**Background**

Laboratories often take the same small volume of reagent from a bottle many times a day. Pouring into a measure or pipetting is slow, exposes the user and can contaminate the stock. We need an adjustable bottle-top dispenser: a hand-operated pump that stays on the reagent bottle and delivers one set dose per stroke. We expect to sell 10,000 a year.

**Goals**

- Doses from 1 to 5 mL in steps of 0.1 mL, readable on the instrument.
- Volume error after calibration of at most 1% of the full 5 mL. The user can correct the calibration.
- Air can be purged before the first dose without losing reagent.
- The outlet can be aimed in any direction once the dispenser is on the bottle. It points down, at least 140 mm from the bottle's axis, to reach a vessel standing beside it.
- Changing the dose takes 0.1 to 0.3 N·m, so that it is easy to turn but does not shift by itself.
- Pressing the plunger takes at most 25 N with the outlet free.
- The user can take the pump apart for cleaning and keep the calibration.

**Constraints**

- Fits GL45 bottles (30 mm neck bore) directly, and S40, GL38, GL32, GL28 and GL25 bottles with supplied parts.
- At most 330 mm high with the plunger raised on a GL45 bottle, measured from the lower edge of the part that screws onto it.
- At most 600 g with everything supplied.
- Used at 15 to 40 °C with aqueous reagents of pH 4 to 11 and with ethanol. The liquid path stays tight at 2 bar.
- Withstands steam at 121 °C; it may be partly dismantled for this.
- Survives a hand's full force: 100 N on the plunger in either direction, 1.5 N·m on the dose setting and 40 N on the end of any other control.

**Design reasoning**

**What a hand does to a 5 mL pump**

Normal use needs little force. The sizing cases are the abuses: a 100 N pull against the dose stop, a 100 N push onto the bottom stop, and a dose setting or valve lever forced past its end. The liquid path sees 2 bar. Everything it touches must stand the reagents and steam.

**One millimetre for each tenth**

An 11.3 mm bore has 100.3 mm² of area, so 1 mm of stroke gives 0.1 mL and 5 mL takes 50 mm. The dispenser is 249.5 mm high with the knob down and 299.5 mm raised. An 8 mm bore needs 99 mm of stroke, which puts the raised knob at 349 mm or more, over the limit. A 16 mm bore needs only 25 mm, but then a 0.1 mm error in the stop costs 20 µL instead of 10, and 2 bar pushes back with 40 N instead of 20.

**A dose stop that a pull cannot turn**

The stop must move 40 mm between 1 and 5 mL. A screw that does this in 300° climbs at about 24° at 17 mm radius. Plastic on plastic, even with a friction as high as 0.3, holds only up to 17°, so a hard pull would turn it. A fine screw holds, but takes many turns and repeats its scale.

I use a staircase: a sleeve with 41 flat treads, 1 mm and 7.5° apart, under a stop inside a turning collar. Flat treads give a pull nothing to turn. The sleeve is glass-filled PP for stiffness, and a key in the housing stops it rotating. The scale is on the collar's drum, behind a window.

A PEEK ring between collar and housing clicks into 48 notches. Its six noses, estimated at 4.5 N/mm together, are lifted 1.16 mm at the end of a flank, which gives 5.2 N. With 35° flanks and a friction of 0.15 the torque is 5.2 × (24.9 tan 43.5° + 26.1 × 0.15), or about 0.14 N·m. In a notch the ring is still pressed by 0.5 mm, which lifts the collar against the housing's rim and removes end play from the stop.

The piston rod screws through the sleeve itself, so the knob's thread does not affect the dose. One turn of its M6 thread shifts every dose by 0.1 mL, and a nut locks it.

**Sealing the piston on glass with its rubber kept dry**

A solid PTFE piston sized to seal would creep and lose its fit. An O-ring running on the glass would be wetted and would rub. Instead a thin PTFE jacket carries a 1 mm land, 11.36 mm across, and a dry O-ring behind it keeps it on the borosilicate bore. Four barbed fingers hold the jacket on the piston. Drag is estimated at 10 N.

**Two balls and a way back to the bottle**

Both check valves are 5 mm ceramic balls on 90° glass seats. The inlet ball closes by weight. The outlet ball has a stainless spring: 0.14 N/mm × 1.5 mm is 0.21 N on a 9.8 mm² seat circle, so it opens at about 0.2 bar and stops drips.

A plain shut-off would force the user to prime into a beaker. A three-way cock instead joins the outlet valve to the spout or, a quarter turn on, to a return passage into the bottle. The outlet passage leaves from the cylinder's floor, where the piston lands, so priming sweeps the air out. The cock is a PVDF cone, 1:5 and 9 mm at the flow line, in a PTFE body. A nut draws it in through a rubber ring, with 0.6 mm of travel left for wear.

A groove in the cone, no wider than the 3 mm ports, would shut both ways between 39° and 59° of lever travel, and a 100 N push there could reach 10 bar. So the groove runs out on its leading side as a flat, 2.6 mm from the cone's axis. The return opens at about 16° and has 4 mm² open when the spout shuts at 39°. Together the two ways never fall below about 2.8 mm², against 1.8 mm² in the nozzle. This leaves a sealing land of 1.2 mm between flat and port.

**One block for every passage**

Cylinder, valves, return and air vent meet in one block of about 55 cm³. In stainless steel it would weigh 440 g of the 600 g allowed; in PTFE it weighs 120 g. PTFE also seals directly against glass and against itself, so the valves screw in without gaskets.

**Fitting the neck and aiming the spout**

A nut fixed to the body would leave the spout pointing wherever the thread ends. The GL45 nut therefore turns freely round the block and draws its flange onto the bottle through an FKM gasket. The body can then be aimed against the gasket's friction.

The return tube leans 3.5° inward. It passes the 16.2 mm bore of the GL25 adapter with 0.4 mm to spare and ends 0.3 mm from the intake tube. Five adapters cover the other necks; those for GL28 and GL25 screw into the GL32 one.

The FEP discharge tube, 5 × 3 mm, runs under a PP arm and ends 164.5 mm from the axis. A 1.5 mm nozzle and a tethered cap finish it.

**Making ten thousand a year**

Nuts, body, housing, arm, collar, knob and adapters are PP injection mouldings with walls of mostly 1.8 to 3.5 mm and about 1 in 100 draft on deep faces. The collar must reach under the housing's rim, so it is two mouldings welded together. Its mould draws along the drum and can't form numerals there, so a laser burns them in, 0.15 mm deep; a pigment in the PP turns them dark. PTFE cannot be injection moulded: block, valve bodies, cock body, piston and jacket are turned and drilled, which favours round forms and straight holes. The cylinder and seats are ground glass. The tube is bent hot at a 20 mm radius, four times its diameter. Gasket and adapter liners are die-cut.

Balls, O-rings, screws, washers, steel nuts and the piston's cross pin are bought.

**Order of assembly**

Inlet valve and cylinder go into the block. Bottle nut and lower body drop over it, and one nut clamps body and glass. Outlet valve, cock and tube follow from the front, arm and lever from above. The piston is built onto its rod and sleeve, and these go into the housing with detent ring, collar and knob. The housing then screws onto the lower body while the piston enters a funnel in the glass. An M3 screw pins it. Its thread is drilled with the two parts screwed home, so they stay a pair. Calibration comes last, then the top cover.

**Check against the brief**

Dose range and steps: met, 41 settings from 1 to 5 mL.

Reading the dose: met. The drum has a tick for each 0.1 mL and numerals, 3.5 mm high, at each half. At whole mL alone they would stand 75° apart, and the window shows only about 50° of the drum.

Volume error: to be tested. Bore times stroke is 5.01 mL. Trimmed at 5 mL, this leaves the 1 mL dose 12 µL short, 0.2% of full; tread errors add to it. So does heat: from 20 to 40 °C the stop rises 0.36 mm on 119 mm of PP (0.15 mm/m·K), the treads only about 0.06 mm. That adds 30 µL of the 50 allowed, so the pump must be calibrated at its working temperature. The user can do this: under the top cover, the supplied key and a screwdriver reach nut and rod.

Purging without loss: met for the pump, through the return passage; missed for the spout. Its tube still holds about 0.9 mL of air (133 mm × 7.1 mm²), so a first stroke must fill it before dosing. If the user stops when reagent reaches the nozzle, turns the cock and presses the rest back into the bottle, about a drop is lost; I ask the buyer whether that may go to waste.

Aim and reach: met, any direction, straight down and 164.5 mm out, where 140 is asked.

Setting torque: to be tested, estimated at 0.14 N·m.

Pressing force: to be tested, estimated at 12 N from drag and outlet spring.

Cleaning: met. The housing unscrews with piston and calibration intact, and a supplied key removes both valves. The inlet valve needs the intake and return tubes off first, the outlet valve lever, arm and cock. The small screws take a 1.5 mm hex key, which is not supplied.

Necks: to be tested on bottles, for the GL45 nut as well as the adapters.

Height: met, 299.5 mm of the 330 allowed, raised on a GL45 bottle. On GL28 and GL25 bottles the two stacked adapters add 46.5 mm.

Mass: to be tested, estimated at 500 to 540 g with the kit.

Reagents, 2 bar and steam: to be tested. The piston comes out for steam.

Hand forces: missed at the sleeve's key (see below), otherwise to be tested. The 100 N pull puts about 19 MPa on the smallest contact between stop and tread; PP yields near 33 MPa. The push puts 6.2 MPa on the PTFE piston under the rod's shoulder (16 mm²); PTFE gives by about 1% near 5 MPa, so the test must show whether the dose shifts. The 1.5 N·m bends the housing's rib that ends the collar's turn to about 11 MPa. The 40 N on the lever may fall on one of its two stop lugs alone. A lug 1.8 mm thick and 24° long would then see 36 MPa, and its end would press on the arm with about 40 MPa. The lugs are therefore 3 mm thick and 30° long: one alone sees 17 MPa and presses with 26 MPa (133 N on 5.1 mm²). A push with the cap on drives it off only at about 3.6 bar (an estimated 7 N on 19.6 mm²), and reagent sprays: an interlock or a warning is still to be settled.

Some weak spots remain. The FKM seals rule out ketones and esters, and the steel spring limits the pH. Between 16° and 39° of lever travel both ways are open, and a dose given there is split between vessel and bottle; the lever still needs a click at each end. What the spout's tube drains meanwhile has to be tested, and so has the cone's 1.2 mm land at 2 bar. At full lift the sleeve's key is 1.3 mm deep, or 0.6 mm if the sleeve sits to one side. Forcing the collar against a riser with 1.5 N·m then puts 70 N on the key: 18 MPa, or 39 MPa on 0.6 × 3 mm, which PP does not stand. Key and foot must overlap more before release.

design.py (build123d, millimetres) builds the pieces and their assembly, and ends with product, the parts list, where each made piece names the folder of its shop programs. Its other words: bodies: what moves as one, the first standing still; joins: how the copies of a body hold; joints: a tree, each at 0 in the pose drawn; holds_by: the pair that keeps a setting, or hand, or load; loose: taken away before the rest moves; stops: copies that meet at the end of a range; springs: their two ends; order: each copy with the way it comes from, and how far; show: about six seconds of the product at work; stands: false if it is held, hung or bolted down; mounted: what a wall, door or bench holds; beside: lies by the product; slings: cloth or cord fast to two bodies; bends: pressed aside as the other moves; yearly: how many are made in a year; spec: the ratings, loads, sizes and flows of such a product; tolerances: datums, sizes and fits that matter, by piece. Part 1 of 2:

FILE: design.py
"""Bottle-top dispenser, 1 to 5 mL by 0.1: a glass cylinder, two ball valves, a return cock, and a stepped sleeve under a turning stop."""

from math import cos, pi, radians, sin, sqrt, tan

from build123d import *


DRAFT, SLOPE = 0.57, 0.01  # of deep walls, in degrees and as 1 in 100
SHUT_SLOPE = 0.07  # 4 degrees, where a mould's halves shut on each other
WALL = 2
PLAY = 0.2
PRESS, PISTON_FIT, PLUG_FIT = 0.1, 0.06, 0.02  # interference on the diameter in PTFE: fixed, sliding, turning
LEAD_IN, SEAL_LEAD_IN = 0.3, 0.5
GATE_FLAT, RIM_FLAT = 0.6, 0.3  # keep a gate's scar off a running face
UP = (Align.CENTER, Align.CENTER, Align.MIN)

# O-rings (bore, cord), and the groove (depth, width) that squeezes each cord by a fifth
GLAND_RING, PISTON_RING, OUTLET_RING, SHANK_RING, PLUG_RING = (16, 2), (7, 1.5), (6, 1.5), (19.5, 1.5), (5, 2)
GLAND_GAP, GLAND_W, GROOVE_GAP, GROOVE_W = 1.6, 2.5, 1.2, 2

# Bottle nut and gasket
GL45, GL_PITCH = 45, 4  # GL45 cap: a round thread of 45.3 x 4, drawn at 45 like the adapters' necks
NUT_R, NUT_H, NUT_CEILING = 25.9, 25.5, 23
RIB_R, RIB_W, RIB_H, RIBS = 26.5, 1.1, 5.5, 75
SEAL_Z, GASKET_T, GASKET_BORE, GASKET_GROOVE = 18, 2, 27, 27.4  # where the bottle's rim seals

# Valve block
BLOCK_Z, BLOCK_D, BLOCK_H = 16, 38, 53
PILOT_D, PILOT_H = 29, 4  # enters the 30 mm bore of a GL45 neck
FLANGE_D, FLANGE_T = 41.6, 3
REGISTER_D, REGISTER_H = 26, 2
PEG_Y, PEG_D, PEG_H = 15.5, 4, 5  # keys the lower body to the block
NECK_D, NECK_PITCH, NECK_H, NECK_RELIEF = 24, 1.5, 14, 3
SOCKET_D, SOCKET_H = 16, 16
PORT_D, PORT_PITCH, PORT_THREAD, PORT_H = 12, 1, 12, 17  # M12x1, at both valves and on the selector
WAY_D, RISER_Y = 3, 3  # the riser runs down beside the inlet ball's guide
DROP_D, DROP_Y = 2, -0.4  # the outlet has a passage of its own from the cylinder's floor, so that priming sweeps all air out
RETURN_Y, RETURN_LEAN, RETURN_WAY, RETURN_H = -9, 3.5, 2.6, 30  # leans the return tube toward the intake, to pass a GL25 neck
RETURN_SOCKET, RETURN_IN = 2.9, 8  # takes tube 3 x 2
VENT_Y, VENT_D, VENT_H = 10.5, 2, 14
FLOW_Z, OUTLET_Y, GALLERY_Y, MOUTH_Y, MOUTH_ANGLE = 54, -2.5, -11, -15, 30

# Check valves
BALL_D, BALL_GUIDE, CHAMBER_D, CHAMBER_H = 5, 5.3, 6.5, 6
SEAT_D, SEAT_H, SEAT_MOUTH = 8, 4, 4.2
BALL_UP = BALL_D / sqrt(2) - SEAT_MOUTH / 2  # centre of the ball over the 90 degree seat
BALL_LIFT = CHAMBER_H - BALL_UP - BALL_D / 2
NIPPLE_D, BARB_D, NIPPLE_H = 6.2, 6.6, 9  # takes tube 8 x 6
HEX_AF, HEX_H = 10, 6
SPRING_D, SPRING_WIRE, SPRING_COILS, SPRING_FREE = 4.4, 0.35, 14, 12.5
SPRING_FROM, SPRING_TO = 7, 18
POCKET_D, POCKET_H = 4.8, 4
OUTLET_THREAD, SPIGOT_D, SPIGOT_L, OUTLET_GROOVE = (3, 9), 8.2, 9, 20

# Selector, with lengths from the end of its shank
SELECTOR_Y, SHANK_D, SHANK_PLAY, SHANK_GROOVE, SHANK_L, BARREL_D, BARREL_L = -12, 22, 0.1, 0.8, 30.5, 24, 50.5
RECESS_D, RECESS_H = 17, 6  # goes over the outlet valve's hexagon, and leads the return round it
PORT_RELIEF, THREAD_END, SELECTOR_L = 3, 61.5, 65
FERRULE_D, FERRULE_TIP = 8.5, 6.5
BYPASS_D, BYPASS_RISE = 2.8, 6.8
PLUG_D, PLUG_TAPER, GROOVE_X, GROOVE_H = 9, 1 / 5, 2.6, 6  # a stopcock's cone, measured at the cross hole
SPOT_D, SPOT_DROP, TAKE_UP, PLUG_RING_H = 13, 6.5, 0.6, 1.7  # a nut draws the cone in through a rubber ring, with about 45 N
TAIL_D, TAIL_PITCH, TAIL_L, TAIL_THREAD = 5, 0.8, 11, 8.5
WASHER_D, WASHER_BORE, WASHER_T = 10, 5.3, 1
STEM_D, STEM_FLAT, STEM_H, STEM_SLOPE, STEM_FIT = 10, 3, 13.5, 0.012, 0.04
GRUB_D, GRUB_CORE, GRUB_L, GRUB_Z, GRUB_TAP, GRUB_DRILL = 3, 2.5, 10, 3, 5, 6.5  # M3, under the blade; keeps the lever on the stem
LOCK_L, LOCK_HOLE, LOCK_TAP, LOCK_DRILL = 8, 3.1, 6.3, 7.2  # M3; one screw pins the selector and one the housing to the lower body
LOCK_X, LOCK_Y, LOCK_Z = 13.5, -38.8, 77  # the rear thread is drilled at assembly, through the hole of the housing as screwed home
TUBE_NUT_D, TUBE_NUT_L = 16, 13

# Lower body
BODY_Z, BODY_H, BODY_R, BODY_FLUTES, BODY_WALL = 26, 45.5, 25.3, 28, 2.5
HOUSING_THREAD, HOUSING_PITCH, HOUSING_THREAD_H = 46, 1.5, 10  # timed so that the window ends over the spout
BLOCK_NUT_AF, BLOCK_NUT_H = 30, 12  # for a tube spanner
FLUTE_DEPTH, BODY_FLUTE_DEPTH = 0.2, 0.35

# Spout arm: rows of (rim y, rim z, crown y, crown z, half width, corner radius)
ARM_Y, ARM_Z, ARM_TOP, ARM_HALF, ARM_CORNER, ARM_WALL = -34, 37, 70, 16, 7.5, 1.8
ARM_ROWS = [(-18, 37, -18, 69.7, 16, 7.5), (-30, 37, -30, 70, 16, 7.5), (-42, 37, -42, 70.3, 16, 7.5), (-54, 37, -54, 70.9, 16, 7.5), (-66, 37, -66, 71.5, 15.8, 7.5),
            (-78, 39, -78, 71.5, 15, 7.4), (-90, 45, -90, 70.6, 13.6, 7), (-102, 50, -102, 69.2, 11.8, 6.4), (-114, 53.5, -114, 67.8, 9.8, 5.6),
            (-125, 55.5, -125, 66.7, 7.9, 4.8), (-135, 56, -135, 66, 6.4, 4.2), (-144, 55, -145, 65.5, 5.6, 3.8), (-150, 53, -155.5, 62.9, 5.5, 3.8),
            (-155, 48.5, -164, 56, 5.6, 3.8), (-157.5, 43, -168.5, 46.5, 5.75, 3.8), (-159, 36, -169.4, 37, 5.9, 3.8), (-159.5, 28, -169.6, 28, 6.05, 3.8),
            (-160, 20, -169.8, 20, 6.2, 3.8)]
ARM_RIM = [(-66, 37), (-76.5, 38.8), (-88, 44), (-100, 49.3), (-112, 53), (-129, 55.6), (-143, 55.3), (-151, 52.4), (-156.3, 46), (-158.8, 37.5), (-159.5, 30.5)]
SIDE_SLOPE = 0.02
SEAT_Y, WINDOW_Y, WINDOW_Z = -68, -143.5, 47  # end of the lever's flat; the cut-away over the bend
TONGUE_L, TONGUE_WALL, RAIL_W, RAIL_X = 9.2, 2.2, 1.3, 13
FORK_Z = 47
CLIP_ANGLE, CLIP_L, CLIP_GAP, CLIP_R = 22, 6, 3, 17.8  # two barbs close under the tube's bend

# Lever
LEVER_Y, LEVER_Z, LEVER_H, LEVER_R, LEVER_RIM = -52.5, ARM_TOP + TAKE_UP, 16.7, 11.2, 1.2
LEVER_TAIL, LEVER_NOSE, LEVER_W, LEVER_TIP_H = 5, -27, 7, 5.5
LEVER_TURN, LUG_R, LUG_W, LUG_ARC = 90, 9.2, 3, 30  # one lug alone can stop the lever

# Discharge tube, cap and tether
TUBE_D, TUBE_BORE, TUBE_SOCKET, TUBE_IN = 5, 3, 4.9, 10  # bore and socket
TUBE_RUN, TUBE_RISE, TUBE_R = 34, 9.5, 20
TIP_Y, TIP_Z = -164.5, 17
NOZZLE_D, NOZZLE_TIP, NOZZLE_BORE, NOZZLE_L, NOZZLE_IN = 3.7, 2.3, 1.5, 6, 3
CAP_Z, CAP_H, CAP_R, CAP_FLANGE_T, CAP_MOUTH_R = 8, 19.5, 8, 2, 4.5
CAP_BODY_R, CAP_WAIST_R, CAP_END_R, CAP_FLUTES = 6.1, 5.3, 3, 8
CAP_NECK_R, CAP_SOCKET, CAP_SEAT, CAP_PULL = 5.1, 4.75, 3, 17
TETHER_Y, TETHER_W, TETHER_T, TETHER_BEND, TETHER_RING_R = -98, 2.6, 1, 23, 9.6

# Cylinder, piston and rod: 100 square mm, so 1 mm of stroke is 0.1 mL
BORE, STROKE, CYLINDER_H, FUNNEL_D, FUNNEL_H = 11.3, 50, 72, 14.5, 6
BEAD_D, BEAD_Z, BEAD_H = 20, 16.5, 3  # the block nut holds the glass down by this bead
TAPER_H = 1.5  # leads the glass through the gland's O-ring
PISTON_D, PISTON_H, CORE_D, RING_AT = 10.8, 40, 9.5, 4
AIR_D, AIR_Z = 1.5, 18  # lets the air out from under the jacket, through a cross hole on the dry side
JACKET_D, JACKET_H, JACKET_FACE, LAND_W = 11.2, 15, 1.5, 1
JACKET_BARB, BARB_Z, BARB_GROOVE, JACKET_PLAY, SLIT_W, SLIT_H = 0.35, 12.4, 3, 0.05, 2, 8.5
JACKET_MOUTH, FINGER_BORE, RAMP_Z, RAMP_ANGLE, RAMP_R = 10.6, 10.2, 6.3, 20, 1  # lead-ins for the O-ring, to ISO 3601-2
ROD_D, ROD_PITCH, ROD_TOP, ROD_THREAD, SLOT_W, SLOT_H = 6, 1, 244.5, 22, 1, 1.5
STUD_D, STUD_SOCKET, STUD_H = 4, 3.95, 10
PIN_D, PIN_HOLE, PIN_L, PIN_DOWN = 2, 1.98, 10, 6

# Housing
HOUSING_R, RIM_Z, RIM_R, RIM_T = 25.5, 225, 26.5, 4
SIGHT_W, SIGHT_Z, SIGHT_H = 20, 209.5, 9.5
GUIDES, GUIDE_W, KEY_W, GUIDE_R, GUIDE_TOP, END_RIB_TOP = (90, 300), 4, 2.4, 20, 142, 206
NOTCH_DEPTH, NOTCH_ANGLE = 1.25, 110  # the notches' flanks meet, and leave no land for the collar to rest on between them

# Stepped sleeve
STEPS, STEP_ANGLE, STEP_RISE = 41, 7.5, 1
SLEEVE_Z, SLEEVE_H, SLEEVE_R, FOOT_R, FOOT_H = 88, 154, GUIDE_R - PLAY, 21.9, 3
KNOB_THREAD, KNOB_PITCH, KNOB_THREAD_H = 28, 1, 9
STOP_Z, STOP_R, STOP_W, STOP_BACK = 188, 15.25, 2.2, 0.8
WELL_R, WELL_Z, WELL_FLOOR, HUB_R, HUB_H = 11.3, 236.5, 2.5, 5.5, 12  # the sleeve itself carries the rod: the knob has no part in the dose

# Volume collar
RING_Z, SEAM_Z, COLLAR_TOP, COLLAR_R, COLLAR_FLUTES, COLLAR_WALL = 218, 221, 230.5, 28, 32, 1.8
TABS, TAB_FOOT, TAB_TOP, TAB_H = 4, 19, 16.3, 3
DRUM_Z, DRUM_R, DRUM_WALL, TICK_W, TICK_DEPTH, TICK_H = 207, 23.3, 2.4, 0.6, 0.3, (6, 5, 4)
NUMERAL_W, NUMERAL_H, NUMERAL_BAR, NUMERAL_DEPTH, NUMERAL_Z, NUMERAL_ANGLE = 1.5, 3, 0.5, 0.15, 8.75, 4.4  # burnt in by laser, as the mould draws along the drum
NUMERALS = {  # bars from end to end, in half widths and half heights
    ".": [(0, -1, 0, -1)],
    "1": [(0, -1, 0, 1)],
    "2": [(-1, 1, 1, 1), (1, 0, 1, 1), (-1, 0, 1, 0), (-1, -1, -1, 0), (-1, -1, 1, -1)],
    "3": [(-1, 1, 1, 1), (-1, 0, 1, 0), (-1, -1, 1, -1), (1, -1, 1, 1)],
    "4": [(-1, 0, -1, 1), (-1, 0, 1, 0), (1, -1, 1, 1)],
    "5": [(-1, 1, 1, 1), (-1, 0, -1, 1), (-1, 0, 1, 0), (1, -1, 1, 0), (-1, -1, 1, -1)],
}
DETENT_R, DETENT_W, DETENT_T, DETENTS, DETENT_FOOT, DETENT_GAP, PRELOAD = 24.9, 2.6, 0.8, 3, 2, 0.2, 0.5
NOSES, NOSE_ANGLE, NOSE_R, NOSE_W = 2 * DETENTS, 60, 1.2, 1.6

# Knob
KNOB_Z, KNOB_H, KNOB_R, KNOB_BRIM, KNOB_NECK_R, KNOB_NOTCHES = 231.5, 17.5, 30.8, 6.5, 25.8, 24
COVER_R, COVER_T, COVER_CROWN = 22.9, 1.7, 0.5
COVER_FLAT = 0.4  # keeps the gate's scar off the knob
LEDGE_R, KEY_HOLE_R, PROP_R, PUSH_HOLE_D, PUSH_HOLE_AT = 22, 8.5, 9.7, 3, (9, 17)
HOOK_Y, HOOK_W, HOOK_T, HOOK_BARB = 20.6, 8, 1.2, 0.4

# Packed loose. Adapters: (neck thread, cap thread, its pitch), for S40, GL38, GL32, GL28 and GL25 bottles
ADAPTERS = {"S40": (GL45, 40.3, 4), "GL38": (GL45, 38.3, 3), "GL32": (GL45, 32, 4), "GL28": (32, 28.2, 3), "GL25": (32, 25.2, 3.5)}
ADAPTER_CAP_H, ADAPTER_NECK_H, ADAPTER_WALL, ADAPTER_RIM = 15, 21, 3, 4.1
LINER_W, LINER_T = 4.5, 1.5
INTAKE_D, INTAKE_BORE, INTAKE_L, INTAKE_SLANT = 8, 6, 300, 45  # the user cuts it to the bottle
RETURN_D, RETURN_BORE, RETURN_L = 3, 2, 60
SPANNER_D, SPANNER_BORE, SPANNER_L, WING_SPAN, WING_T, WING_H = 15, 8.6, 45, 40, 3, 12
KIT_ANGLE = 38  # the row in which they lie behind the dispenser
KIT_ROW = {"GL28": (0, 80), "S40": (-5, 124), "GL38": (-5, 173), "GL32": (-5, 221), "GL25": (-5, 263), "key": (-5, 305)}

HOUSING_Z = BODY_Z + BODY_H
LEDGE_Z = HOUSING_Z + HOUSING_THREAD_H + 1
FLOOR_Z = BLOCK_Z + BLOCK_H + NECK_H - SOCKET_H
INLET_Z = BLOCK_Z + PORT_H
PAD_Z = FLOOR_Z + BEAD_Z + BEAD_H
PLUG_L = SELECTOR_Y - LEVER_Y
LOCK_AT = SELECTOR_Y - LOCK_Y
TUBE_Y = SELECTOR_Y - SELECTOR_L + TUBE_IN
TUBE_SLANT = (TUBE_Y - TIP_Y - TUBE_RUN - TUBE_R * (1 + 2 * sin(radians(TUBE_RISE)))) / cos(radians(TUBE_RISE))
BEND_Z = FLOW_Z + TUBE_SLANT * sin(radians(TUBE_RISE)) + TUBE_R * (1 - 2 * cos(radians(TUBE_RISE)))
CLIP_AT = (0, TIP_Y + TUBE_R - CLIP_R * sin(radians(CLIP_ANGLE)), BEND_Z + CLIP_R * cos(radians(CLIP_ANGLE)))
TETHER_Z = CAP_Z + CAP_H - CAP_FLANGE_T - TETHER_T
DIAL_TURN = (STEPS - 1) * STEP_ANGLE
STOP_ANGLE = GUIDES[0] + (360 - DIAL_TURN) / 2
SKIRT_R = RIM_R + PLAY
CEILING_Z = COLLAR_TOP - COLLAR_WALL
DECK_Z = SLEEVE_Z + SLEEVE_H - KNOB_Z
ROD_Z = FLOOR_Z + PISTON_H


def polar(r, angle):
    return r * cos(radians(angle)), r * sin(radians(angle))


def outline(points, plane=Plane.XZ):
    """A closed outline; a point of four numbers ends an arc that passes through its last two."""
    with BuildSketch(plane) as sketch:
        with BuildLine():
            for start, end in zip(points, points[1:] + points[:1]):
                ThreePointArc(start[:2], end[2:], end[:2]) if len(end) == 4 else Line(start[:2], end)
        make_face()
    return sketch.sketch


def fluted(radii, z, depth=FLUTE_DEPTH):
    """A ring of shallow flutes between crests at these radii; one flute faces -y."""
    crests = [Vector(polar(r, 360 * (k + 0.5) / len(radii) - 90)) for k, r in enumerate(radii)]
    middles = [(a + b) / 2 for a, b in zip(crests[-1:] + crests, crests)]
    return outline([(*tuple(c)[:2], *tuple(m - m.normalized() * depth)[:2]) for c, m in zip(crests, middles)], Plane.XY.offset(z))


def sector(r0, r1, start, end, z=0):
    middle = (start + end) / 2
    return outline([polar(r1, start), (*polar(r1, end), *polar(r1, middle)), polar(r0, end), (*polar(r0, start), *polar(r0, middle))], Plane.XY.offset(z))


def drilled(d, depth):
    """A drilled hole along +z, with its 118 degree point."""
    return Solid.revolve(outline([(0, 0), (d / 2, 0), (d / 2, depth), (0, depth + 0.3 * d)]).face(), 360, Axis.Z)


def hood(row, inset=0, below=0):
    """A section of the spout arm: drafted sides and two round shoulders, carried on past the rim by below."""
    y0, z0, y1, z1, half, corner = row
    rise = Vector(0, y1 - y0, z1 - z0)
    plane = Plane((0, y0, z0), x_dir=(1, 0, 0), z_dir=Vector(1, 0, 0).cross(rise))
    with BuildSketch(plane) as sketch:
        foot, top = half - inset + below * SIDE_SLOPE, half - inset - (rise.length - inset) * SIDE_SLOPE
        Polygon((-foot, -below), (foot, -below), (top, rise.length - inset), (-top, rise.length - inset), align=None)
        fillet(sketch.vertices().group_by(Axis.Y)[-1], corner - inset)
    return sketch.sketch


def make_bottle_nut():
    top_r, bore_r = NUT_R - NUT_CEILING * SLOPE, BLOCK_D / 2 + PLAY
    with BuildPart() as nut:
        revolve(outline([(GL45 / 2 + 0.8, 0), (NUT_R, 0), (top_r, NUT_CEILING), (top_r - 2.4, NUT_H, top_r - 0.7, NUT_H - 0.7), (bore_r, NUT_H),
                         (bore_r, NUT_CEILING), (GL45 / 2, NUT_CEILING), (GL45 / 2, 0.8)]))
        with BuildSketch():
            with PolarLocations(RIB_R - 0.6, RIBS):
                Rectangle(1.2, RIB_W)
        extrude(amount=RIB_H, taper=1)
    return nut.part


def make_neck_gasket():
    with BuildPart() as gasket:
        Cylinder(FLANGE_D / 2, GASKET_T, align=UP)
        Hole(GASKET_BORE / 2)
    return gasket.part


def make_valve_block():
    neck, root, top = NECK_D / 2, NECK_D / 2 - 1, BLOCK_H + NECK_H
    ledge, core, gland = BLOCK_H + REGISTER_H, (PORT_D - PORT_PITCH) / 2, (SOCKET_D + PRESS) / 2 + GLAND_GAP
    floor, flow, tapped = top - SOCKET_H, FLOW_Z - BLOCK_Z, OUTLET_Y - 1.5 * PORT_PITCH
    with BuildPart() as block:
        revolve(outline([(PORT_D / 2, 0), (PILOT_D / 2 - 0.5, 0), (PILOT_D / 2, 0.5), (PILOT_D / 2, PILOT_H - GASKET_T), (GASKET_GROOVE / 2, PILOT_H - GASKET_T),
                         (GASKET_GROOVE / 2, PILOT_H), (FLANGE_D / 2, PILOT_H), (FLANGE_D / 2, PILOT_H + FLANGE_T),
                         (BLOCK_D / 2, PILOT_H + FLANGE_T), (BLOCK_D / 2, BLOCK_H), (REGISTER_D / 2, BLOCK_H), (REGISTER_D / 2, ledge), (root, ledge),
                         (root, ledge + NECK_RELIEF), (neck, ledge + NECK_RELIEF), (neck, top - 1), (root, top), (gland + LEAD_IN, top), (gland, top - LEAD_IN),
                         (gland, top - GLAND_W), (SOCKET_D / 2 + LEAD_IN, top - GLAND_W), (SOCKET_D / 2, top - GLAND_W - LEAD_IN),
                         (SOCKET_D / 2, floor), (0, floor), (0, PORT_H + CHAMBER_H), (BALL_GUIDE / 2, PORT_H + CHAMBER_H), (BALL_GUIDE / 2, PORT_H),
                         (core, PORT_H), (core, PORT_THREAD), (PORT_D / 2, PORT_THREAD)]))
        mouth = SHANK_D / 2 + (BLOCK_D / 2 + MOUTH_Y) * tan(radians(MOUTH_ANGLE))
        revolve(outline([(0, DROP_Y + 0.3 * WAY_D), (WAY_D / 2, DROP_Y), (WAY_D / 2, OUTLET_Y), (core, OUTLET_Y), (core, tapped), (PORT_D / 2, tapped), (PORT_D / 2, GALLERY_Y),
                         (SHANK_D / 2, GALLERY_Y), (SHANK_D / 2, MOUTH_Y), (mouth, -BLOCK_D / 2), (0, -BLOCK_D / 2)], Plane.XY.offset(flow)),
                Axis((0, 0, flow), (0, 1, 0)), mode=Mode.SUBTRACT)
        for y, z, d, depth in ((RISER_Y, floor, WAY_D, floor - PORT_H + 0.5), (DROP_Y, floor, DROP_D, floor - flow), (PEG_Y, BLOCK_H, PEG_D, PEG_H + 1)):
            with Locations(Location((0, y, z), (180, 0, 0))):
                add(drilled(d, depth), mode=Mode.SUBTRACT)
        with Locations(Location((0, RETURN_Y, 0), (RETURN_LEAN, 0, 0))):
            add([drilled(RETURN_SOCKET, RETURN_IN), drilled(RETURN_WAY, RETURN_H)], mode=Mode.SUBTRACT)
            Cone(RETURN_SOCKET / 2 + 2 * SEAL_LEAD_IN, RETURN_SOCKET / 2, 2 * SEAL_LEAD_IN, mode=Mode.SUBTRACT)
        with Locations((0, VENT_Y)):
            add(drilled(WAY_D, VENT_H + 2), mode=Mode.SUBTRACT)
        with BuildSketch(Plane.XZ.offset(-VENT_Y)):
            with Locations((0, VENT_H)):
                Circle(VENT_D / 2)
        extrude(amount=-BLOCK_D, mode=Mode.SUBTRACT)
    return block.part


def nipple_edge():
    """The inlet's nipple from its tip upward: a long ramp to the barb, and a short one behind it."""
    tip = -HEX_H - NIPPLE_H
    return [(NIPPLE_D / 2 - LEAD_IN, tip), (BARB_D / 2, tip + NIPPLE_H / 2), (NIPPLE_D / 2, tip + NIPPLE_H / 2 + 0.5), (NIPPLE_D / 2, -HEX_H)]


def make_inlet_body():
    nose, edge = (PORT_D - PORT_PITCH) / 2 - 0.2, nipple_edge()
    with BuildPart() as body:
        with BuildSketch():
            RegularPolygon(HEX_AF / 2, 6, major_radius=False)
        extrude(amount=-HEX_H)
        revolve(outline([(0, edge[0][1]), *edge, (NIPPLE_D / 2, 0), (PORT_D / 2, 0), (PORT_D / 2, PORT_THREAD - 1.5), (nose, PORT_THREAD - 0.8), (nose, PORT_H),
                         (SEAT_D / 2 + LEAD_IN, PORT_H), (SEAT_D / 2, PORT_H - LEAD_IN), (SEAT_D / 2, PORT_H - SEAT_H), (0, PORT_H - SEAT_H)]))
        Hole(WAY_D / 2)
    return body.part


def make_outlet_body():
    """Holds seat, ball and spring, and screws into the block until the seat's face seals; its spigot plugs into the selector."""
    (start, hexagon), nose, r = OUTLET_THREAD, (PORT_D - PORT_PITCH) / 2 - 0.2, SPIGOT_D / 2
    end, root = hexagon + HEX_H + SPIGOT_L, OUTLET_RING[0] / 2
    with BuildPart() as body:
        with BuildSketch(Plane.XY.offset(hexagon)):
            RegularPolygon(HEX_AF / 2, 6, major_radius=False)
        extrude(amount=HEX_H)
        revolve(outline([(0, 0), (nose, 0), (nose, start - 0.7), (PORT_D / 2, start), (PORT_D / 2, hexagon), (r, hexagon), (r, OUTLET_GROOVE), (root, OUTLET_GROOVE),
                         (root, OUTLET_GROOVE + GROOVE_W), (r, OUTLET_GROOVE + GROOVE_W), (r, end - SEAL_LEAD_IN), (r - SEAL_LEAD_IN, end), (0, end)]))
        revolve(outline([(0, 0), (SEAT_D / 2 + LEAD_IN, 0), (SEAT_D / 2, LEAD_IN), (SEAT_D / 2, SEAT_H), (CHAMBER_D / 2, SEAT_H), (CHAMBER_D / 2, SPRING_TO - POCKET_H),
                         (POCKET_D / 2, SPRING_TO - POCKET_H), (POCKET_D / 2, SPRING_TO), (WAY_D / 2, SPRING_TO), (WAY_D / 2, end), (0, end)]), mode=Mode.SUBTRACT)
    return body.part


def make_valve_seat():
    r = (SEAT_D + PRESS) / 2
    with BuildPart() as seat:
        revolve(outline([(WAY_D / 2, -SEAT_H), (r, -SEAT_H), (r, 0), (SEAT_MOUTH / 2, 0), (WAY_D / 2, (WAY_D - SEAT_MOUTH) / 2)]))
    return seat.part


def make_valve_ball():
    with BuildPart() as ball:
        Sphere(BALL_D / 2)
    return ball.part


def tube(d, bore, length):
    with BuildPart() as piece:
        Cylinder(d / 2, length, align=UP)
        Hole(bore / 2)
    return piece.part


def make_o_ring(bore, cord):
    with BuildPart() as ring:
        Torus((bore + cord) / 2, cord / 2)
    return ring.part


def make_outlet_spring():  # a coil, drawn as its envelope
    return tube(SPRING_D, SPRING_D - 2 * SPRING_WIRE, SPRING_TO - SPRING_FROM)


def cone_r(z):
    """The radius of the plug's seat, z above the cross hole."""
    return (PLUG_D + z * PLUG_TAPER) / 2


def make_selector_body():
    shank, groove, spigot = (SHANK_D - SHANK_PLAY) / 2, SHANK_D / 2 - GROOVE_GAP, OUTLET_RING[0] / 2 + GROOVE_GAP
    root, socket, half = PORT_D / 2 - 0.8, TUBE_SOCKET / 2, BARREL_D / 2
    with BuildPart() as body:
        revolve(outline([(RECESS_D / 2 + SEAL_LEAD_IN, 0), (shank - LEAD_IN, 0), (shank, LEAD_IN), (shank, SHANK_GROOVE), (groove, SHANK_GROOVE), (groove, SHANK_GROOVE + GROOVE_W),
                         (shank, SHANK_GROOVE + GROOVE_W), (shank, SHANK_L), (half, SHANK_L), (half, BARREL_L), (root, BARREL_L), (root, BARREL_L + PORT_RELIEF),
                         (PORT_D / 2, BARREL_L + PORT_RELIEF), (PORT_D / 2, THREAD_END - 0.8), (root, THREAD_END), (FERRULE_D / 2, THREAD_END), (FERRULE_TIP / 2, SELECTOR_L),
                         (socket + LEAD_IN, SELECTOR_L), (socket, SELECTOR_L - LEAD_IN), (socket, SELECTOR_L - TUBE_IN), (WAY_D / 2, SELECTOR_L - TUBE_IN),
                         (WAY_D / 2, RECESS_H + SPIGOT_L), (spigot, RECESS_H + SPIGOT_L), (spigot, RECESS_H + SEAL_LEAD_IN), (spigot + SEAL_LEAD_IN, RECESS_H),
                         (RECESS_D / 2, RECESS_H), (RECESS_D / 2, SEAL_LEAD_IN)]))
        revolve(outline([(0, half + 1), (cone_r(half + 1), half + 1), (cone_r(-SPOT_DROP), -SPOT_DROP), (SPOT_D / 2, -SPOT_DROP), (SPOT_D / 2, -half - 1), (0, -half - 1)],
                        Plane.XY.offset(PLUG_L)), Axis((0, 0, PLUG_L), (0, 1, 0)), mode=Mode.SUBTRACT)
        with Locations((0, BYPASS_RISE)):
            Cylinder(BYPASS_D / 2, PLUG_L, align=UP, mode=Mode.SUBTRACT)
        with Locations(Location((SHANK_D / 2, 0, LOCK_AT), (0, -90, 0))):
            add(drilled(GRUB_CORE, LOCK_DRILL), mode=Mode.SUBTRACT)
            Cylinder(GRUB_D / 2, LOCK_TAP, align=UP, mode=Mode.SUBTRACT)
    return body.part


def plug_edge():
    """The plug's outside from its tail upward, about the cross hole; the stem has the draft of the lever's socket."""
    foot, head, top, tail = TAKE_UP - SPOT_DROP, BARREL_D / 2 + TAKE_UP, BARREL_D / 2 + STEM_H, TAIL_D / 2
    small, large = (cone_r(z) + PLUG_FIT / 2 for z in (foot, head))
    root, end = (STEM_D / 2 + STEM_FIT - (FLOW_Z + z - LEVER_Z) * STEM_SLOPE for z in (head, top - 0.5))
    return [(tail - 0.6, foot - TAIL_L), (tail, foot - TAIL_L + 0.6), (tail, foot), (small, foot), (large, head), (root, head), (end, top - 0.5), (end - 0.5, top)]


def make_selector_plug():
    edge = plug_edge()
    with BuildPart() as plug:
        revolve(outline([(0, edge[0][1]), *edge, (0, edge[-1][1])]))
        with Locations(Location((0, -STEM_D / 2 - 1, LEVER_Z - FLOW_Z + GRUB_Z), (-90, 0, 0))):
            add(drilled(GRUB_CORE, GRUB_DRILL + 1), mode=Mode.SUBTRACT)
            Cylinder(GRUB_D / 2, GRUB_TAP + 1, align=UP, mode=Mode.SUBTRACT)
        Cylinder(WAY_D / 2, BARREL_D, rotation=(90, 0, 0), mode=Mode.SUBTRACT)
        with BuildSketch(Plane.YZ.offset(-GROOVE_X)):
            with Locations((-WAY_D / 2, GROOVE_H / 2)):  # runs out toward +y, so that the return opens before the spout shuts
                RectangleRounded(PLUG_D, GROOVE_H + WAY_D, WAY_D / 2, align=(Align.MIN, Align.CENTER))
        extrude(amount=-PLUG_D, mode=Mode.SUBTRACT)
        with Locations((-STEM_FLAT - STEM_FIT, 0, LEVER_Z - FLOW_Z - 1)):
            Box(STEM_D, STEM_D, STEM_H, align=(Align.MAX, Align.CENTER, Align.MIN), mode=Mode.SUBTRACT)
    return plug.part


def make_plug_nut():
    with BuildPart() as nut:
        with BuildSketch():
            RegularPolygon(4, 6, major_radius=False)
        extrude(amount=4.7)
        Cylinder(3.75, 6.2, align=UP)
        Hole(TAIL_D / 2)
    return nut.part


def teardrop(tail, tail_r, nose_r, z):
    """A section of the lever: two circles on the y axis and their tangents."""
    lean = (tail_r - nose_r) / (tail - LEVER_NOSE)
    x, y = sqrt(1 - lean**2), -lean
    return outline([(tail_r * x, tail + tail_r * y), (-tail_r * x, tail + tail_r * y, 0, tail + tail_r), (-nose_r * x, LEVER_NOSE + nose_r * y),
                    (nose_r * x, LEVER_NOSE + nose_r * y, 0, LEVER_NOSE - nose_r)], Plane.XY.offset(z))


def lever_form(inset):
    r = LEVER_W / 2 - inset
    with BuildPart() as form:
        loft([teardrop(0, LEVER_R - 0.5 - inset, r + 0.4, LEVER_RIM), teardrop(LEVER_TAIL, r + 0.1, r, LEVER_H - inset)])
        if not inset:
            fillet(form.edges().group_by(Axis.Z)[-1], 0.8)
    return form.part


def lever_underside():
    tip = LEVER_NOSE - LEVER_W / 2
    with BuildPart() as under:
        extrude(outline([(0, -0.5), (tip, LEVER_H - LEVER_TIP_H), (2 * tip, LEVER_H - LEVER_TIP_H), (2 * tip, -0.5)], Plane.YZ), LEVER_H, both=True)
        revolve(outline([(0, -1), (LEVER_R, -1), (LEVER_R, LEVER_RIM), (LEVER_R + 0.3, LEVER_H), (0, LEVER_H)]), mode=Mode.SUBTRACT)
    return under.part


def lever_moulding():
    socket, hub = FLOW_Z + BARREL_D / 2 + STEM_H - LEVER_Z, STEM_D / 2 + 1.2
    bore, r = LEVER_R - 0.5 - ARM_WALL, STEM_D / 2
    lugs = [sector(LUG_R - LUG_W / 2, LUG_R + LUG_W / 2, at - LUG_ARC / 2, at + LUG_ARC / 2) for at in (90 + LEVER_TURN / 2, 270 + LEVER_TURN / 2)]
    with BuildPart() as lever:
        add(lever_form(0))
        add(lever_underside(), mode=Mode.SUBTRACT)
        add(lever_form(ARM_WALL), mode=Mode.SUBTRACT)
        with BuildPart():  # hub, and a wall that carries the base's rim across the blade
            Cone(hub, hub + 0.3, LEVER_H, align=UP)
            revolve(outline([(bore, 0), (LEVER_R, 0), (LEVER_R, LEVER_RIM), (LEVER_R + 0.3, LEVER_H), (bore - 0.3, LEVER_H)]))
            for lug in lugs:  # the wall is thicker over the stop lugs
                extrude(lug, LEVER_H, dir=(0, 0, 1), taper=-DRAFT)
            add(lever_form(ARM_WALL / 2) + Solid.make_cylinder(LEVER_R, LEVER_RIM), mode=Mode.INTERSECT)
        for lug in lugs:
            extrude(lug, WALL + 0.3, dir=(0, 0, -1), taper=1)
        with BuildPart(mode=Mode.SUBTRACT):
            Cone(r - 0.8, r - 1.2, LEVER_H, align=UP)
            add(lever_form(ARM_WALL), mode=Mode.INTERSECT)
            Cone(r, r - socket * STEM_SLOPE, socket, align=UP)
            split(bisect_by=Plane.YZ.offset(-STEM_FLAT))
    return lever.part


def make_lever():
    with BuildPart() as lever:
        add(lever_moulding())
        with BuildSketch(Plane.XZ):
            with Locations((0, GRUB_Z)):
                Circle(GRUB_D / 2)
        extrude(amount=LEVER_R + 1, mode=Mode.SUBTRACT)
    return lever.part


def make_grub_screw(length):
    with BuildPart() as screw:
        Cylinder(GRUB_D / 2, length, align=(Align.CENTER, Align.CENTER, Align.MAX))
        with BuildSketch():
            RegularPolygon(GRUB_D / 4, 6, major_radius=False)
        extrude(amount=-2, mode=Mode.SUBTRACT)
    return screw.part


def make_tube_nut():
    end, r = SELECTOR_L - BARREL_L - PORT_RELIEF, TUBE_NUT_D / 2
    cone = THREAD_END - BARREL_L - PORT_RELIEF + 1
    mouth = FERRULE_TIP / 2 + (FERRULE_D - FERRULE_TIP) / 2 * (end - cone) / (SELECTOR_L - THREAD_END)
    with BuildPart() as nut:
        loft([fluted([r] * 12, 0), fluted([r - 0.2] * 12, TUBE_NUT_L)])
        revolve(outline([(0, 0), (PORT_D / 2, 0), (PORT_D / 2, cone), (mouth, cone), (TUBE_D / 2 + 0.35, TUBE_NUT_L - 0.1), (TUBE_D / 2 + 0.35, TUBE_NUT_L), (0, TUBE_NUT_L)]),
                mode=Mode.SUBTRACT)
    return nut.part


def make_discharge_tube():
    with BuildPart() as piece:
        with BuildLine(Plane.YZ) as path:
            run = Line((0, 0), (-TUBE_RUN, 0))
            rise = JernArc(run @ 1, run % 1, TUBE_R, -TUBE_RISE)
            slant = Line(rise @ 1, rise @ 1 + rise % 1 * TUBE_SLANT)
            bend = JernArc(slant @ 1, slant % 1, TUBE_R, 90 + TUBE_RISE)
            Line(bend @ 1, (TIP_Y - TUBE_Y, TIP_Z - FLOW_Z))
        with BuildSketch(Plane.XZ):
            Circle(TUBE_D / 2)
            Circle(TUBE_BORE / 2, mode=Mode.SUBTRACT)
        sweep(path=path.line)
    return piece.part


def make_nozzle():
    with BuildPart() as nozzle:
        revolve(outline([(NOZZLE_BORE / 2, -NOZZLE_L), (NOZZLE_TIP / 2, -NOZZLE_L), (NOZZLE_D / 2, 0), (TUBE_BORE / 2, 0), (TUBE_BORE / 2, NOZZLE_IN), (NOZZLE_BORE / 2, NOZZLE_IN)]))
    return nozzle.part


def make_tip_cap():
    neck, floor, socket = TETHER_Z - CAP_Z - 0.1, TIP_Z - CAP_Z, CAP_SOCKET / 2
    with BuildPart() as cap:
        loft([fluted([r] * CAP_FLUTES, z, r / 16) for r, z in ((CAP_END_R, 0), (CAP_WAIST_R, neck / 2), (CAP_BODY_R, neck))])
        revolve(outline([(0, neck), (CAP_NECK_R, neck), (CAP_NECK_R, CAP_H - CAP_FLANGE_T), (CAP_R, CAP_H - CAP_FLANGE_T), (CAP_R, CAP_H - 0.6), (CAP_R - 0.6, CAP_H), (0, CAP_H)]))
        revolve(outline([(0, 1.5), (NOZZLE_TIP / 2 + 0.1, 1.5), (NOZZLE_D / 2 + 0.1, floor), (socket, floor), (socket, floor + CAP_SEAT), (TUBE_D / 2 + LEAD_IN, floor + CAP_SEAT + 1),
                         (TUBE_D / 2 + 0.4, neck), (CAP_MOUTH_R - 0.1, neck + 1.7), (CAP_MOUTH_R, CAP_H), (0, CAP_H)]), mode=Mode.SUBTRACT)
    return cap.part


def strap(offset):
    """The tether's line, offset from its underside: level at the cap, and leaning 2 degrees at the eye."""
    knee, r = TETHER_Y - TIP_Y - TETHER_BEND, TETHER_BEND - offset
    (y, z), (half_y, half_z) = polar(r, -2), polar(r, -46)
    return [(0, offset), (knee, offset), (knee + y, TETHER_BEND + z, knee + half_y, TETHER_BEND + half_z)]


def eye_plane():
    return Plane((0, *strap(TETHER_T)[-1][:2]), x_dir=(1, 0, 0), z_dir=(0, *polar(1, -2)))


def make_tether():
    low, high, eye = strap(0), strap(TETHER_T), FLOW_Z - TETHER_Z
    rise = eye - high[-1][1]
    with BuildPart() as tether:
        Cylinder(TETHER_RING_R, TETHER_T, align=UP)
        extrude(outline([*low, high[2][:2], (*high[1], *high[2][2:]), high[0]], Plane.YZ), TETHER_W / 2, both=True)
        with BuildSketch(eye_plane()):
            Rectangle(TETHER_W, rise, align=(Align.CENTER, Align.MAX))
            with Locations((0, -rise)):
                Circle(TUBE_D / 2 + WALL)
        extrude(amount=TETHER_T)
        with Locations((0, TETHER_Y - TIP_Y, eye)):
            Cylinder(TUBE_D / 2 + 0.05, 4 * WALL, rotation=(90, 0, 0), mode=Mode.SUBTRACT)
        Cylinder(CAP_NECK_R - PLAY, 2 * WALL, mode=Mode.SUBTRACT)
    return tether.part


def uprights(y, thick, x, z):
    """Two drafted ribs that stand on z and reach outward from x on either side."""
    with BuildPart() as ribs:
        with BuildSketch(Plane.XY.offset(z)):
            with Locations((x + ARM_HALF / 2, y), (-x - ARM_HALF / 2, y)):
                Rectangle(ARM_HALF, thick)
        extrude(amount=ARM_TOP + WALL - z, taper=-DRAFT)
    return ribs.part


def arm_form(inset, below):
    """The arm's body less inset, lofted through its rows and a smoothed row between each two."""
    rows = ARM_ROWS[1:2]
    for a, b, c, d in zip(ARM_ROWS, ARM_ROWS[1:], ARM_ROWS[2:], ARM_ROWS[3:]):
        rows += [[(9 * (q + r) - p - s) / 16 for p, q, r, s in zip(a, b, c, d)], c]
    return Solid.make_loft([hood(row, inset, below).wire() for row in rows])


def arm_room():
    """The arm's inside; its ceiling steps down under the lever's flat, and to a pad that bears on the tube."""
    with BuildPart() as room:
        add(arm_form(ARM_WALL, 3))
        with Locations((0, SEAT_Y - ARM_WALL, ARM_TOP - ARM_WALL)):
            Box(2 * ARM_HALF, -SEAT_Y, 2 * WALL, align=(Align.CENTER, Align.MIN, Align.MIN), mode=Mode.SUBTRACT)
        with Locations((0, TIP_Y + TUBE_R, BEND_Z + TUBE_R + TUBE_D / 2)):
            Box(2 * ARM_HALF, 4 * WALL, WALL, align=UP, mode=Mode.SUBTRACT)
    return room.part


def arm_underside(lift=0):
    """All that lies under the arm's rim."""
    with BuildPart() as under:
        with BuildSketch(Plane.YZ):
            with BuildLine():
                rim = Spline([(y - lift, z + lift) for y, z in ARM_RIM], tangents=[(-1, 0), (-0.05, -1)])
                end = ARM_RIM[-1][1] + lift
                Polyline(rim @ 1, (TIP_Y - 50, end), (TIP_Y - 50, -10), (10, -10), (10, ARM_Z + lift), rim @ 0)
            make_face()
        extrude(amount=50, both=True)
    return under.part


def arm_openings():
    """The cut-away over the bend, the lever's flat, the stem's hole and the two slots that stop the lever."""
    r, lug = TUBE_R + 1, LUG_W / 2 + PLAY
    with BuildPart() as cuts:
        with BuildSketch(Plane.YZ):
            with Locations((WINDOW_Y, WINDOW_Z)):
                Rectangle(2 * r, 2 * r, align=(Align.MAX, Align.MIN))
            with Locations((TIP_Y + TUBE_R, BEND_Z)):
                Circle(r, mode=Mode.SUBTRACT)
            with Locations((SEAT_Y, ARM_TOP)):
                Rectangle(-SEAT_Y, 2 * WALL, align=Align.MIN)
        extrude(amount=ARM_HALF, both=True)
        with BuildSketch(Plane.XY.offset(ARM_TOP + 1)):
            with Locations((0, LEVER_Y)):
                Circle(STEM_D / 2 + 2 * PLAY)
                add([sector(LUG_R - lug, LUG_R + lug, at - (LEVER_TURN + LUG_ARC) / 2, at + (LEVER_TURN + LUG_ARC) / 2) for at in (90, 270)])
        extrude(amount=-3.5, mode=Mode.ADD)
    return cuts.part


def make_spout_arm():
    fork, tip, wall = SELECTOR_Y - BARREL_L - PLAY - ARM_WALL / 2, CLIP_GAP / 2, TUBE_D / 2 + ARM_WALL
    with BuildPart() as arm:
        add(arm_form(0, 2))
        add(arm_room(), mode=Mode.SUBTRACT)
        with BuildPart():  # rails for the lower body's slots, a fork in front of the selector's barrel and cheeks beside the tube
            add([uprights(ARM_Y - RAIL_W / 2, RAIL_W, RAIL_X, ARM_Z - 1), uprights(fork, ARM_WALL, PORT_D / 2 + PLAY, FORK_Z), uprights(TIP_Y, RAIL_W, TUBE_D / 2 + 0.4, TIP_Z)])
            add(arm_form(ARM_WALL / 2, 2.5), mode=Mode.INTERSECT)
        for side in (1, -1):
            barb = outline([(side * x, z) for x, z in ((tip, -0.4), (tip, 0), (tip + 1.3, 0), (wall, 3), (wall, -3))], Plane(CLIP_AT, x_dir=(1, 0, 0), z_dir=(0, -1, 0)))
            extrude(barb, CLIP_L / 2, dir=(0, *polar(1, CLIP_ANGLE)), both=True)
        add(arm_underside(), mode=Mode.SUBTRACT)
        add(arm_openings(), mode=Mode.SUBTRACT)
        split(bisect_by=Plane((0, ARM_Y - 0.1, ARM_Z), z_dir=(0, -1, SLOPE)))
    return arm.part


def stub(inset, start, end, below=0):
    """A length of the arm's root section with a drafted end, in the lower body's coordinates."""
    low, high = ARM_Z - BODY_Z, ARM_TOP - BODY_Z
    return Solid.make_loft([hood((y, low, y + (high - low) * SLOPE, high, ARM_HALF, ARM_CORNER), inset, below).wire() for y in (start, end)])


def tongue_end():
    """The tongue's end leans back, so that the mould parts along its edge."""
    return Plane((0, ARM_Y - TONGUE_L, ARM_Z - BODY_Z), z_dir=(0, 1, -SHUT_SLOPE))

def lower_body_moulding():
    bore, thread, deck = BODY_R - BODY_WALL - 0.3, HOUSING_THREAD / 2, BLOCK_Z + BLOCK_H - BODY_Z
    tongue, top, lean = ARM_WALL + PLAY, BODY_H + HOUSING_THREAD_H, 1.2 * SLOPE * BODY_H
    shadow = stub(0.2, 0, ARM_Y, ARM_Z)
    with BuildPart() as body:
        loft([fluted([r] * BODY_FLUTES, z, BODY_FLUTE_DEPTH) for r, z in ((BODY_R, 0), (BODY_R - lean, BODY_H))])
        add(shadow, mode=Mode.SUBTRACT)
        with BuildPart():  # under the stub the flutes draw downward
            loft([fluted([r] * BODY_FLUTES, z, BODY_FLUTE_DEPTH) for r, z in ((BODY_R - lean, 0), (BODY_R, BODY_H))])
            add(shadow, mode=Mode.INTERSECT)
        with BuildPart():  # the stub, with a tongue and slots for the arm's rails
            add([stub(0, 0, ARM_Y), split(stub(tongue, 0, ARM_Y - TONGUE_L - 1), tongue_end(), mode=Mode.PRIVATE)])
            add([stub(BODY_WALL, 1, ARM_Y + WALL, 1), stub(tongue + TONGUE_WALL, 1, ARM_Y - TONGUE_L - 1, 1)], mode=Mode.SUBTRACT)
            with Locations((0, 0, -BODY_Z)):
                add(uprights(ARM_Y - RAIL_W / 2 - 0.06, RAIL_W + PLAY, RAIL_X - PLAY, ARM_Z - 1), mode=Mode.SUBTRACT)
        revolve(outline([(thread - BODY_WALL, BODY_H), (thread, BODY_H), (thread, top - 1), (thread - 1, top), (thread - BODY_WALL + 0.2, top)]))
        revolve(outline([(0, 0), (bore, 0), (bore - lean, deck), (REGISTER_D / 2 + 0.1, deck), (REGISTER_D / 2 + 0.1, BODY_H), (0, BODY_H)]), mode=Mode.SUBTRACT)
        with BuildSketch(Plane.XZ):
            with Locations((0, FLOW_Z - BODY_Z)):
                Circle(SHANK_D / 2 + PLAY)
        extrude(amount=BODY_R + 1, mode=Mode.SUBTRACT)
        with Locations((0, PEG_Y, deck - PEG_H)):
            Cone(PEG_D / 2 - 0.1, PEG_D / 2 - 0.03, PEG_H, align=UP)
    return body.part


def make_lower_body():
    with BuildPart() as body:
        add(lower_body_moulding())
        with Locations((LOCK_X, LOCK_Y, FLOW_Z - BODY_Z)):
            Cylinder(LOCK_HOLE / 2, LOCK_L, rotation=(0, 90, 0), mode=Mode.SUBTRACT)
        with Locations((0, HOUSING_THREAD / 2, LOCK_Z - BODY_Z)):
            Cylinder(GRUB_D / 2, LOCK_L, rotation=(90, 0, 0), mode=Mode.SUBTRACT)
    return body.part


def make_block_nut():
    """Clamps the lower body on the block, and presses the cylinder onto its floor through an O-ring."""
    bore, room, shoulder, lip = (SOCKET_D + PRESS) / 2 + PLAY, BEAD_D / 2 + 0.6, BLOCK_NUT_H + WALL, PAD_Z + GLAND_GAP - HOUSING_Z
    with BuildPart() as nut:
        with BuildSketch():
            RegularPolygon(BLOCK_NUT_AF / 2, 6, major_radius=False)
        extrude(amount=shoulder, taper=DRAFT)
        Cylinder(BLOCK_D / 2, BODY_WALL, align=UP)  # a flange backs the lower body's deck
        Cone(room + BODY_WALL + 0.3, room + BODY_WALL, lip + BODY_WALL, align=UP)
        revolve(outline([(0, 0), (NECK_D / 2, 0), (NECK_D / 2, BLOCK_NUT_H), (room + 0.1, BLOCK_NUT_H), (room, lip), (bore, lip), (bore, lip + BODY_WALL), (0, lip + BODY_WALL)]),
                mode=Mode.SUBTRACT)
    return nut.part


def make_cylinder():
    r, bead, top = (SOCKET_D + PRESS) / 2, BEAD_D / 2, BEAD_Z + BEAD_H
    with BuildPart() as cylinder:
        revolve(outline([(BORE / 2, 0), (r - SEAL_LEAD_IN, 0), (r, TAPER_H), (r, BEAD_Z), (bead, BEAD_Z), (bead, top), (r, top), (r, CYLINDER_H), (FUNNEL_D / 2, CYLINDER_H),
                         (BORE / 2, CYLINDER_H - FUNNEL_H)]))
    return cylinder.part


def jacket_edge():
    """The jacket's outside from its face upward: a tapered nose, and one sealing land with ramps."""
    r, land, low, high = JACKET_D / 2, (BORE + PISTON_FIT) / 2, RING_AT - LAND_W / 2, RING_AT + LAND_W / 2
    return [(r - 0.6, 0), (r, 1), (r, low - 0.5), (land, low), (land, high), (r, high + 0.5), (r, JACKET_H)]


def ramp(mouth, bore, z):
    """An O-ring's lead-in: a cone from its mouth at z, and the round that blends it into the bore."""
    centre, foot = bore / 2 + RAMP_R, z - (mouth - bore) / 2 / tan(radians(RAMP_ANGLE)) - RAMP_R * tan(radians(RAMP_ANGLE / 2))
    (x, y), (half_x, half_y) = polar(RAMP_R, RAMP_ANGLE), polar(RAMP_R, RAMP_ANGLE / 2)
    return [(mouth / 2, z), (centre - x, foot + y), (bore / 2, foot, centre - half_x, foot + half_y)]


def make_piston_jacket():
    """A thin PTFE cup; the O-ring inside it keeps its land on the glass and stays dry. Four barbed fingers hold it, and the glass keeps them shut.
    One ramp leads the ring through the barbs, which are no narrower than its seat; it passes the slits' roots free, and a second ramp squeezes it."""
    barb = FINGER_BORE - 2 * JACKET_BARB
    with BuildPart() as jacket:
        revolve(outline([(0, 0), *jacket_edge(), *ramp(JACKET_MOUTH, barb, JACKET_H), (barb / 2, BARB_Z), (FINGER_BORE / 2, BARB_Z), *ramp(FINGER_BORE, CORE_D, RAMP_Z),
                         (CORE_D / 2, JACKET_FACE), (0, JACKET_FACE)]))
        with Locations((0, 0, JACKET_H - SLIT_H)):
            with PolarLocations(0, 2, 0, 180):
                Box(2 * BORE, SLIT_W, SLIT_H, align=UP, mode=Mode.SUBTRACT)
    return jacket.part


def make_piston():
    r, core, collar, root = PISTON_D / 2, (CORE_D - JACKET_PLAY) / 2, (FINGER_BORE - JACKET_PLAY) / 2, CORE_D / 2 - GROOVE_GAP
    low, high, ledge, neck = RING_AT - GROOVE_W / 2, RING_AT + GROOVE_W / 2, BARB_Z - JACKET_PLAY, collar - JACKET_BARB
    with BuildPart() as piston:
        revolve(outline([(0, JACKET_FACE), (core - 0.4, JACKET_FACE), (core, JACKET_FACE + 0.6), (core, low), (root, low), (root, high), (core, high), (core, RAMP_Z), (collar, RAMP_Z + 1),
                         (collar, ledge), (neck, ledge), (neck, ledge + BARB_GROOVE), (r, ledge + BARB_GROOVE), (r, PISTON_H - 0.5), (r - 0.5, PISTON_H), (0, PISTON_H)]))
        with Locations(Pos(0, 0, PISTON_H) * Rot(180, 0, 0)):
            add(drilled(STUD_SOCKET, STUD_H + 1), mode=Mode.SUBTRACT)
        with Locations((0, 0, JACKET_FACE)):
            add(drilled(AIR_D, AIR_Z - JACKET_FACE), mode=Mode.SUBTRACT)
        with Locations((0, 0, PISTON_H - PIN_DOWN), (0, 0, AIR_Z)):
            Cylinder(PIN_D / 2, BORE, rotation=(90, 0, 0), mode=Mode.SUBTRACT)
    return piston.part


def make_piston_rod():
    r, stud, top = ROD_D / 2, STUD_D / 2, ROD_TOP - ROD_Z
    with BuildPart() as rod:
        revolve(outline([(0, -STUD_H), (stud - 0.5, -STUD_H), (stud, 0.5 - STUD_H), (stud, 0), (r, 0), (r, top - 0.7), (r - 0.7, top), (0, top)]))
        with Locations((0, 0, top)):
            Box(2 * ROD_D, SLOT_W, 2 * SLOT_H, mode=Mode.SUBTRACT)
        with Locations((0, 0, -PIN_DOWN)):
            Cylinder(PIN_HOLE / 2, ROD_D, rotation=(90, 0, 0), mode=Mode.SUBTRACT)
    return rod.part


def make_piston_pin():
    with BuildPart() as pin:
        Cylinder(PIN_D / 2, PIN_L, align=UP)
        chamfer(pin.edges().filter_by(GeomType.CIRCLE), 0.2)
    return pin.part


def make_lock_nut():
    with BuildPart() as nut:
        with BuildSketch():
            RegularPolygon(HEX_AF / 2, 6, major_radius=False)
            Circle(ROD_D / 2, mode=Mode.SUBTRACT)
        extrude(amount=5.2)
    return nut.part


def vee(depth, angle, length):
    """A radial V across the housing's rim, its edge at the origin."""
    half = depth * tan(radians(angle / 2))
    return Solid.extrude(outline([(0, 0), (half, depth), (-half, depth)], Plane.YZ.offset(-length / 2)).face(), (length, 0, 0))


def housing_moulding():
    top, ledge, guide = (z - HOUSING_Z for z in (RIM_Z, LEDGE_Z, GUIDE_TOP))
    thread, mouth = HOUSING_THREAD / 2, HOUSING_R - WALL
    with BuildPart() as housing:
        revolve(outline([(thread, 0), (HOUSING_R - 0.5, 0), (HOUSING_R, 0.5), (HOUSING_R, top - RIM_T), (RIM_R, top - RIM_T), (RIM_R, top), (mouth, top),
                         (mouth - (top - ledge) * SLOPE, ledge), (thread, ledge)]))
        for angle, z in zip(GUIDES, (END_RIB_TOP, GUIDE_TOP)):  # the tall rib also ends the collar's turn
            with BuildSketch(Plane.XY.offset(ledge)):
                with PolarLocations(GUIDE_R, 1, angle):
                    Rectangle(HOUSING_R - WALL / 4 - GUIDE_R, GUIDE_W, align=(Align.MIN, Align.CENTER))
            extrude(amount=z - LEDGE_Z, taper=DRAFT)
        key = outline([(GUIDE_R, ledge), (mouth, ledge), (mouth, guide), (GUIDE_R + (guide - ledge) * SLOPE, guide)], Plane.XZ.rotated((0, 0, STOP_ANGLE)))
        extrude(key, KEY_W / 2, both=True)  # its parallel flanks keep the treads in line with the stop
        with Locations((0, 0, top - NOTCH_DEPTH)):
            with PolarLocations(DETENT_R, round(360 / STEP_ANGLE)):
                add(vee(NOTCH_DEPTH + 0.5, NOTCH_ANGLE, 2 * WALL), mode=Mode.SUBTRACT)
        with Locations((0, -HOUSING_R, SIGHT_Z - HOUSING_Z)):
            Box(SIGHT_W, HOUSING_R, SIGHT_H, align=UP, mode=Mode.SUBTRACT)
            Box(TICK_W, 2 * TICK_DEPTH, 4, mode=Mode.SUBTRACT)  # index mark
        split(bisect_by=Plane.YZ.offset(RIM_R - RIM_FLAT), keep=Keep.BOTTOM)
    return housing.part
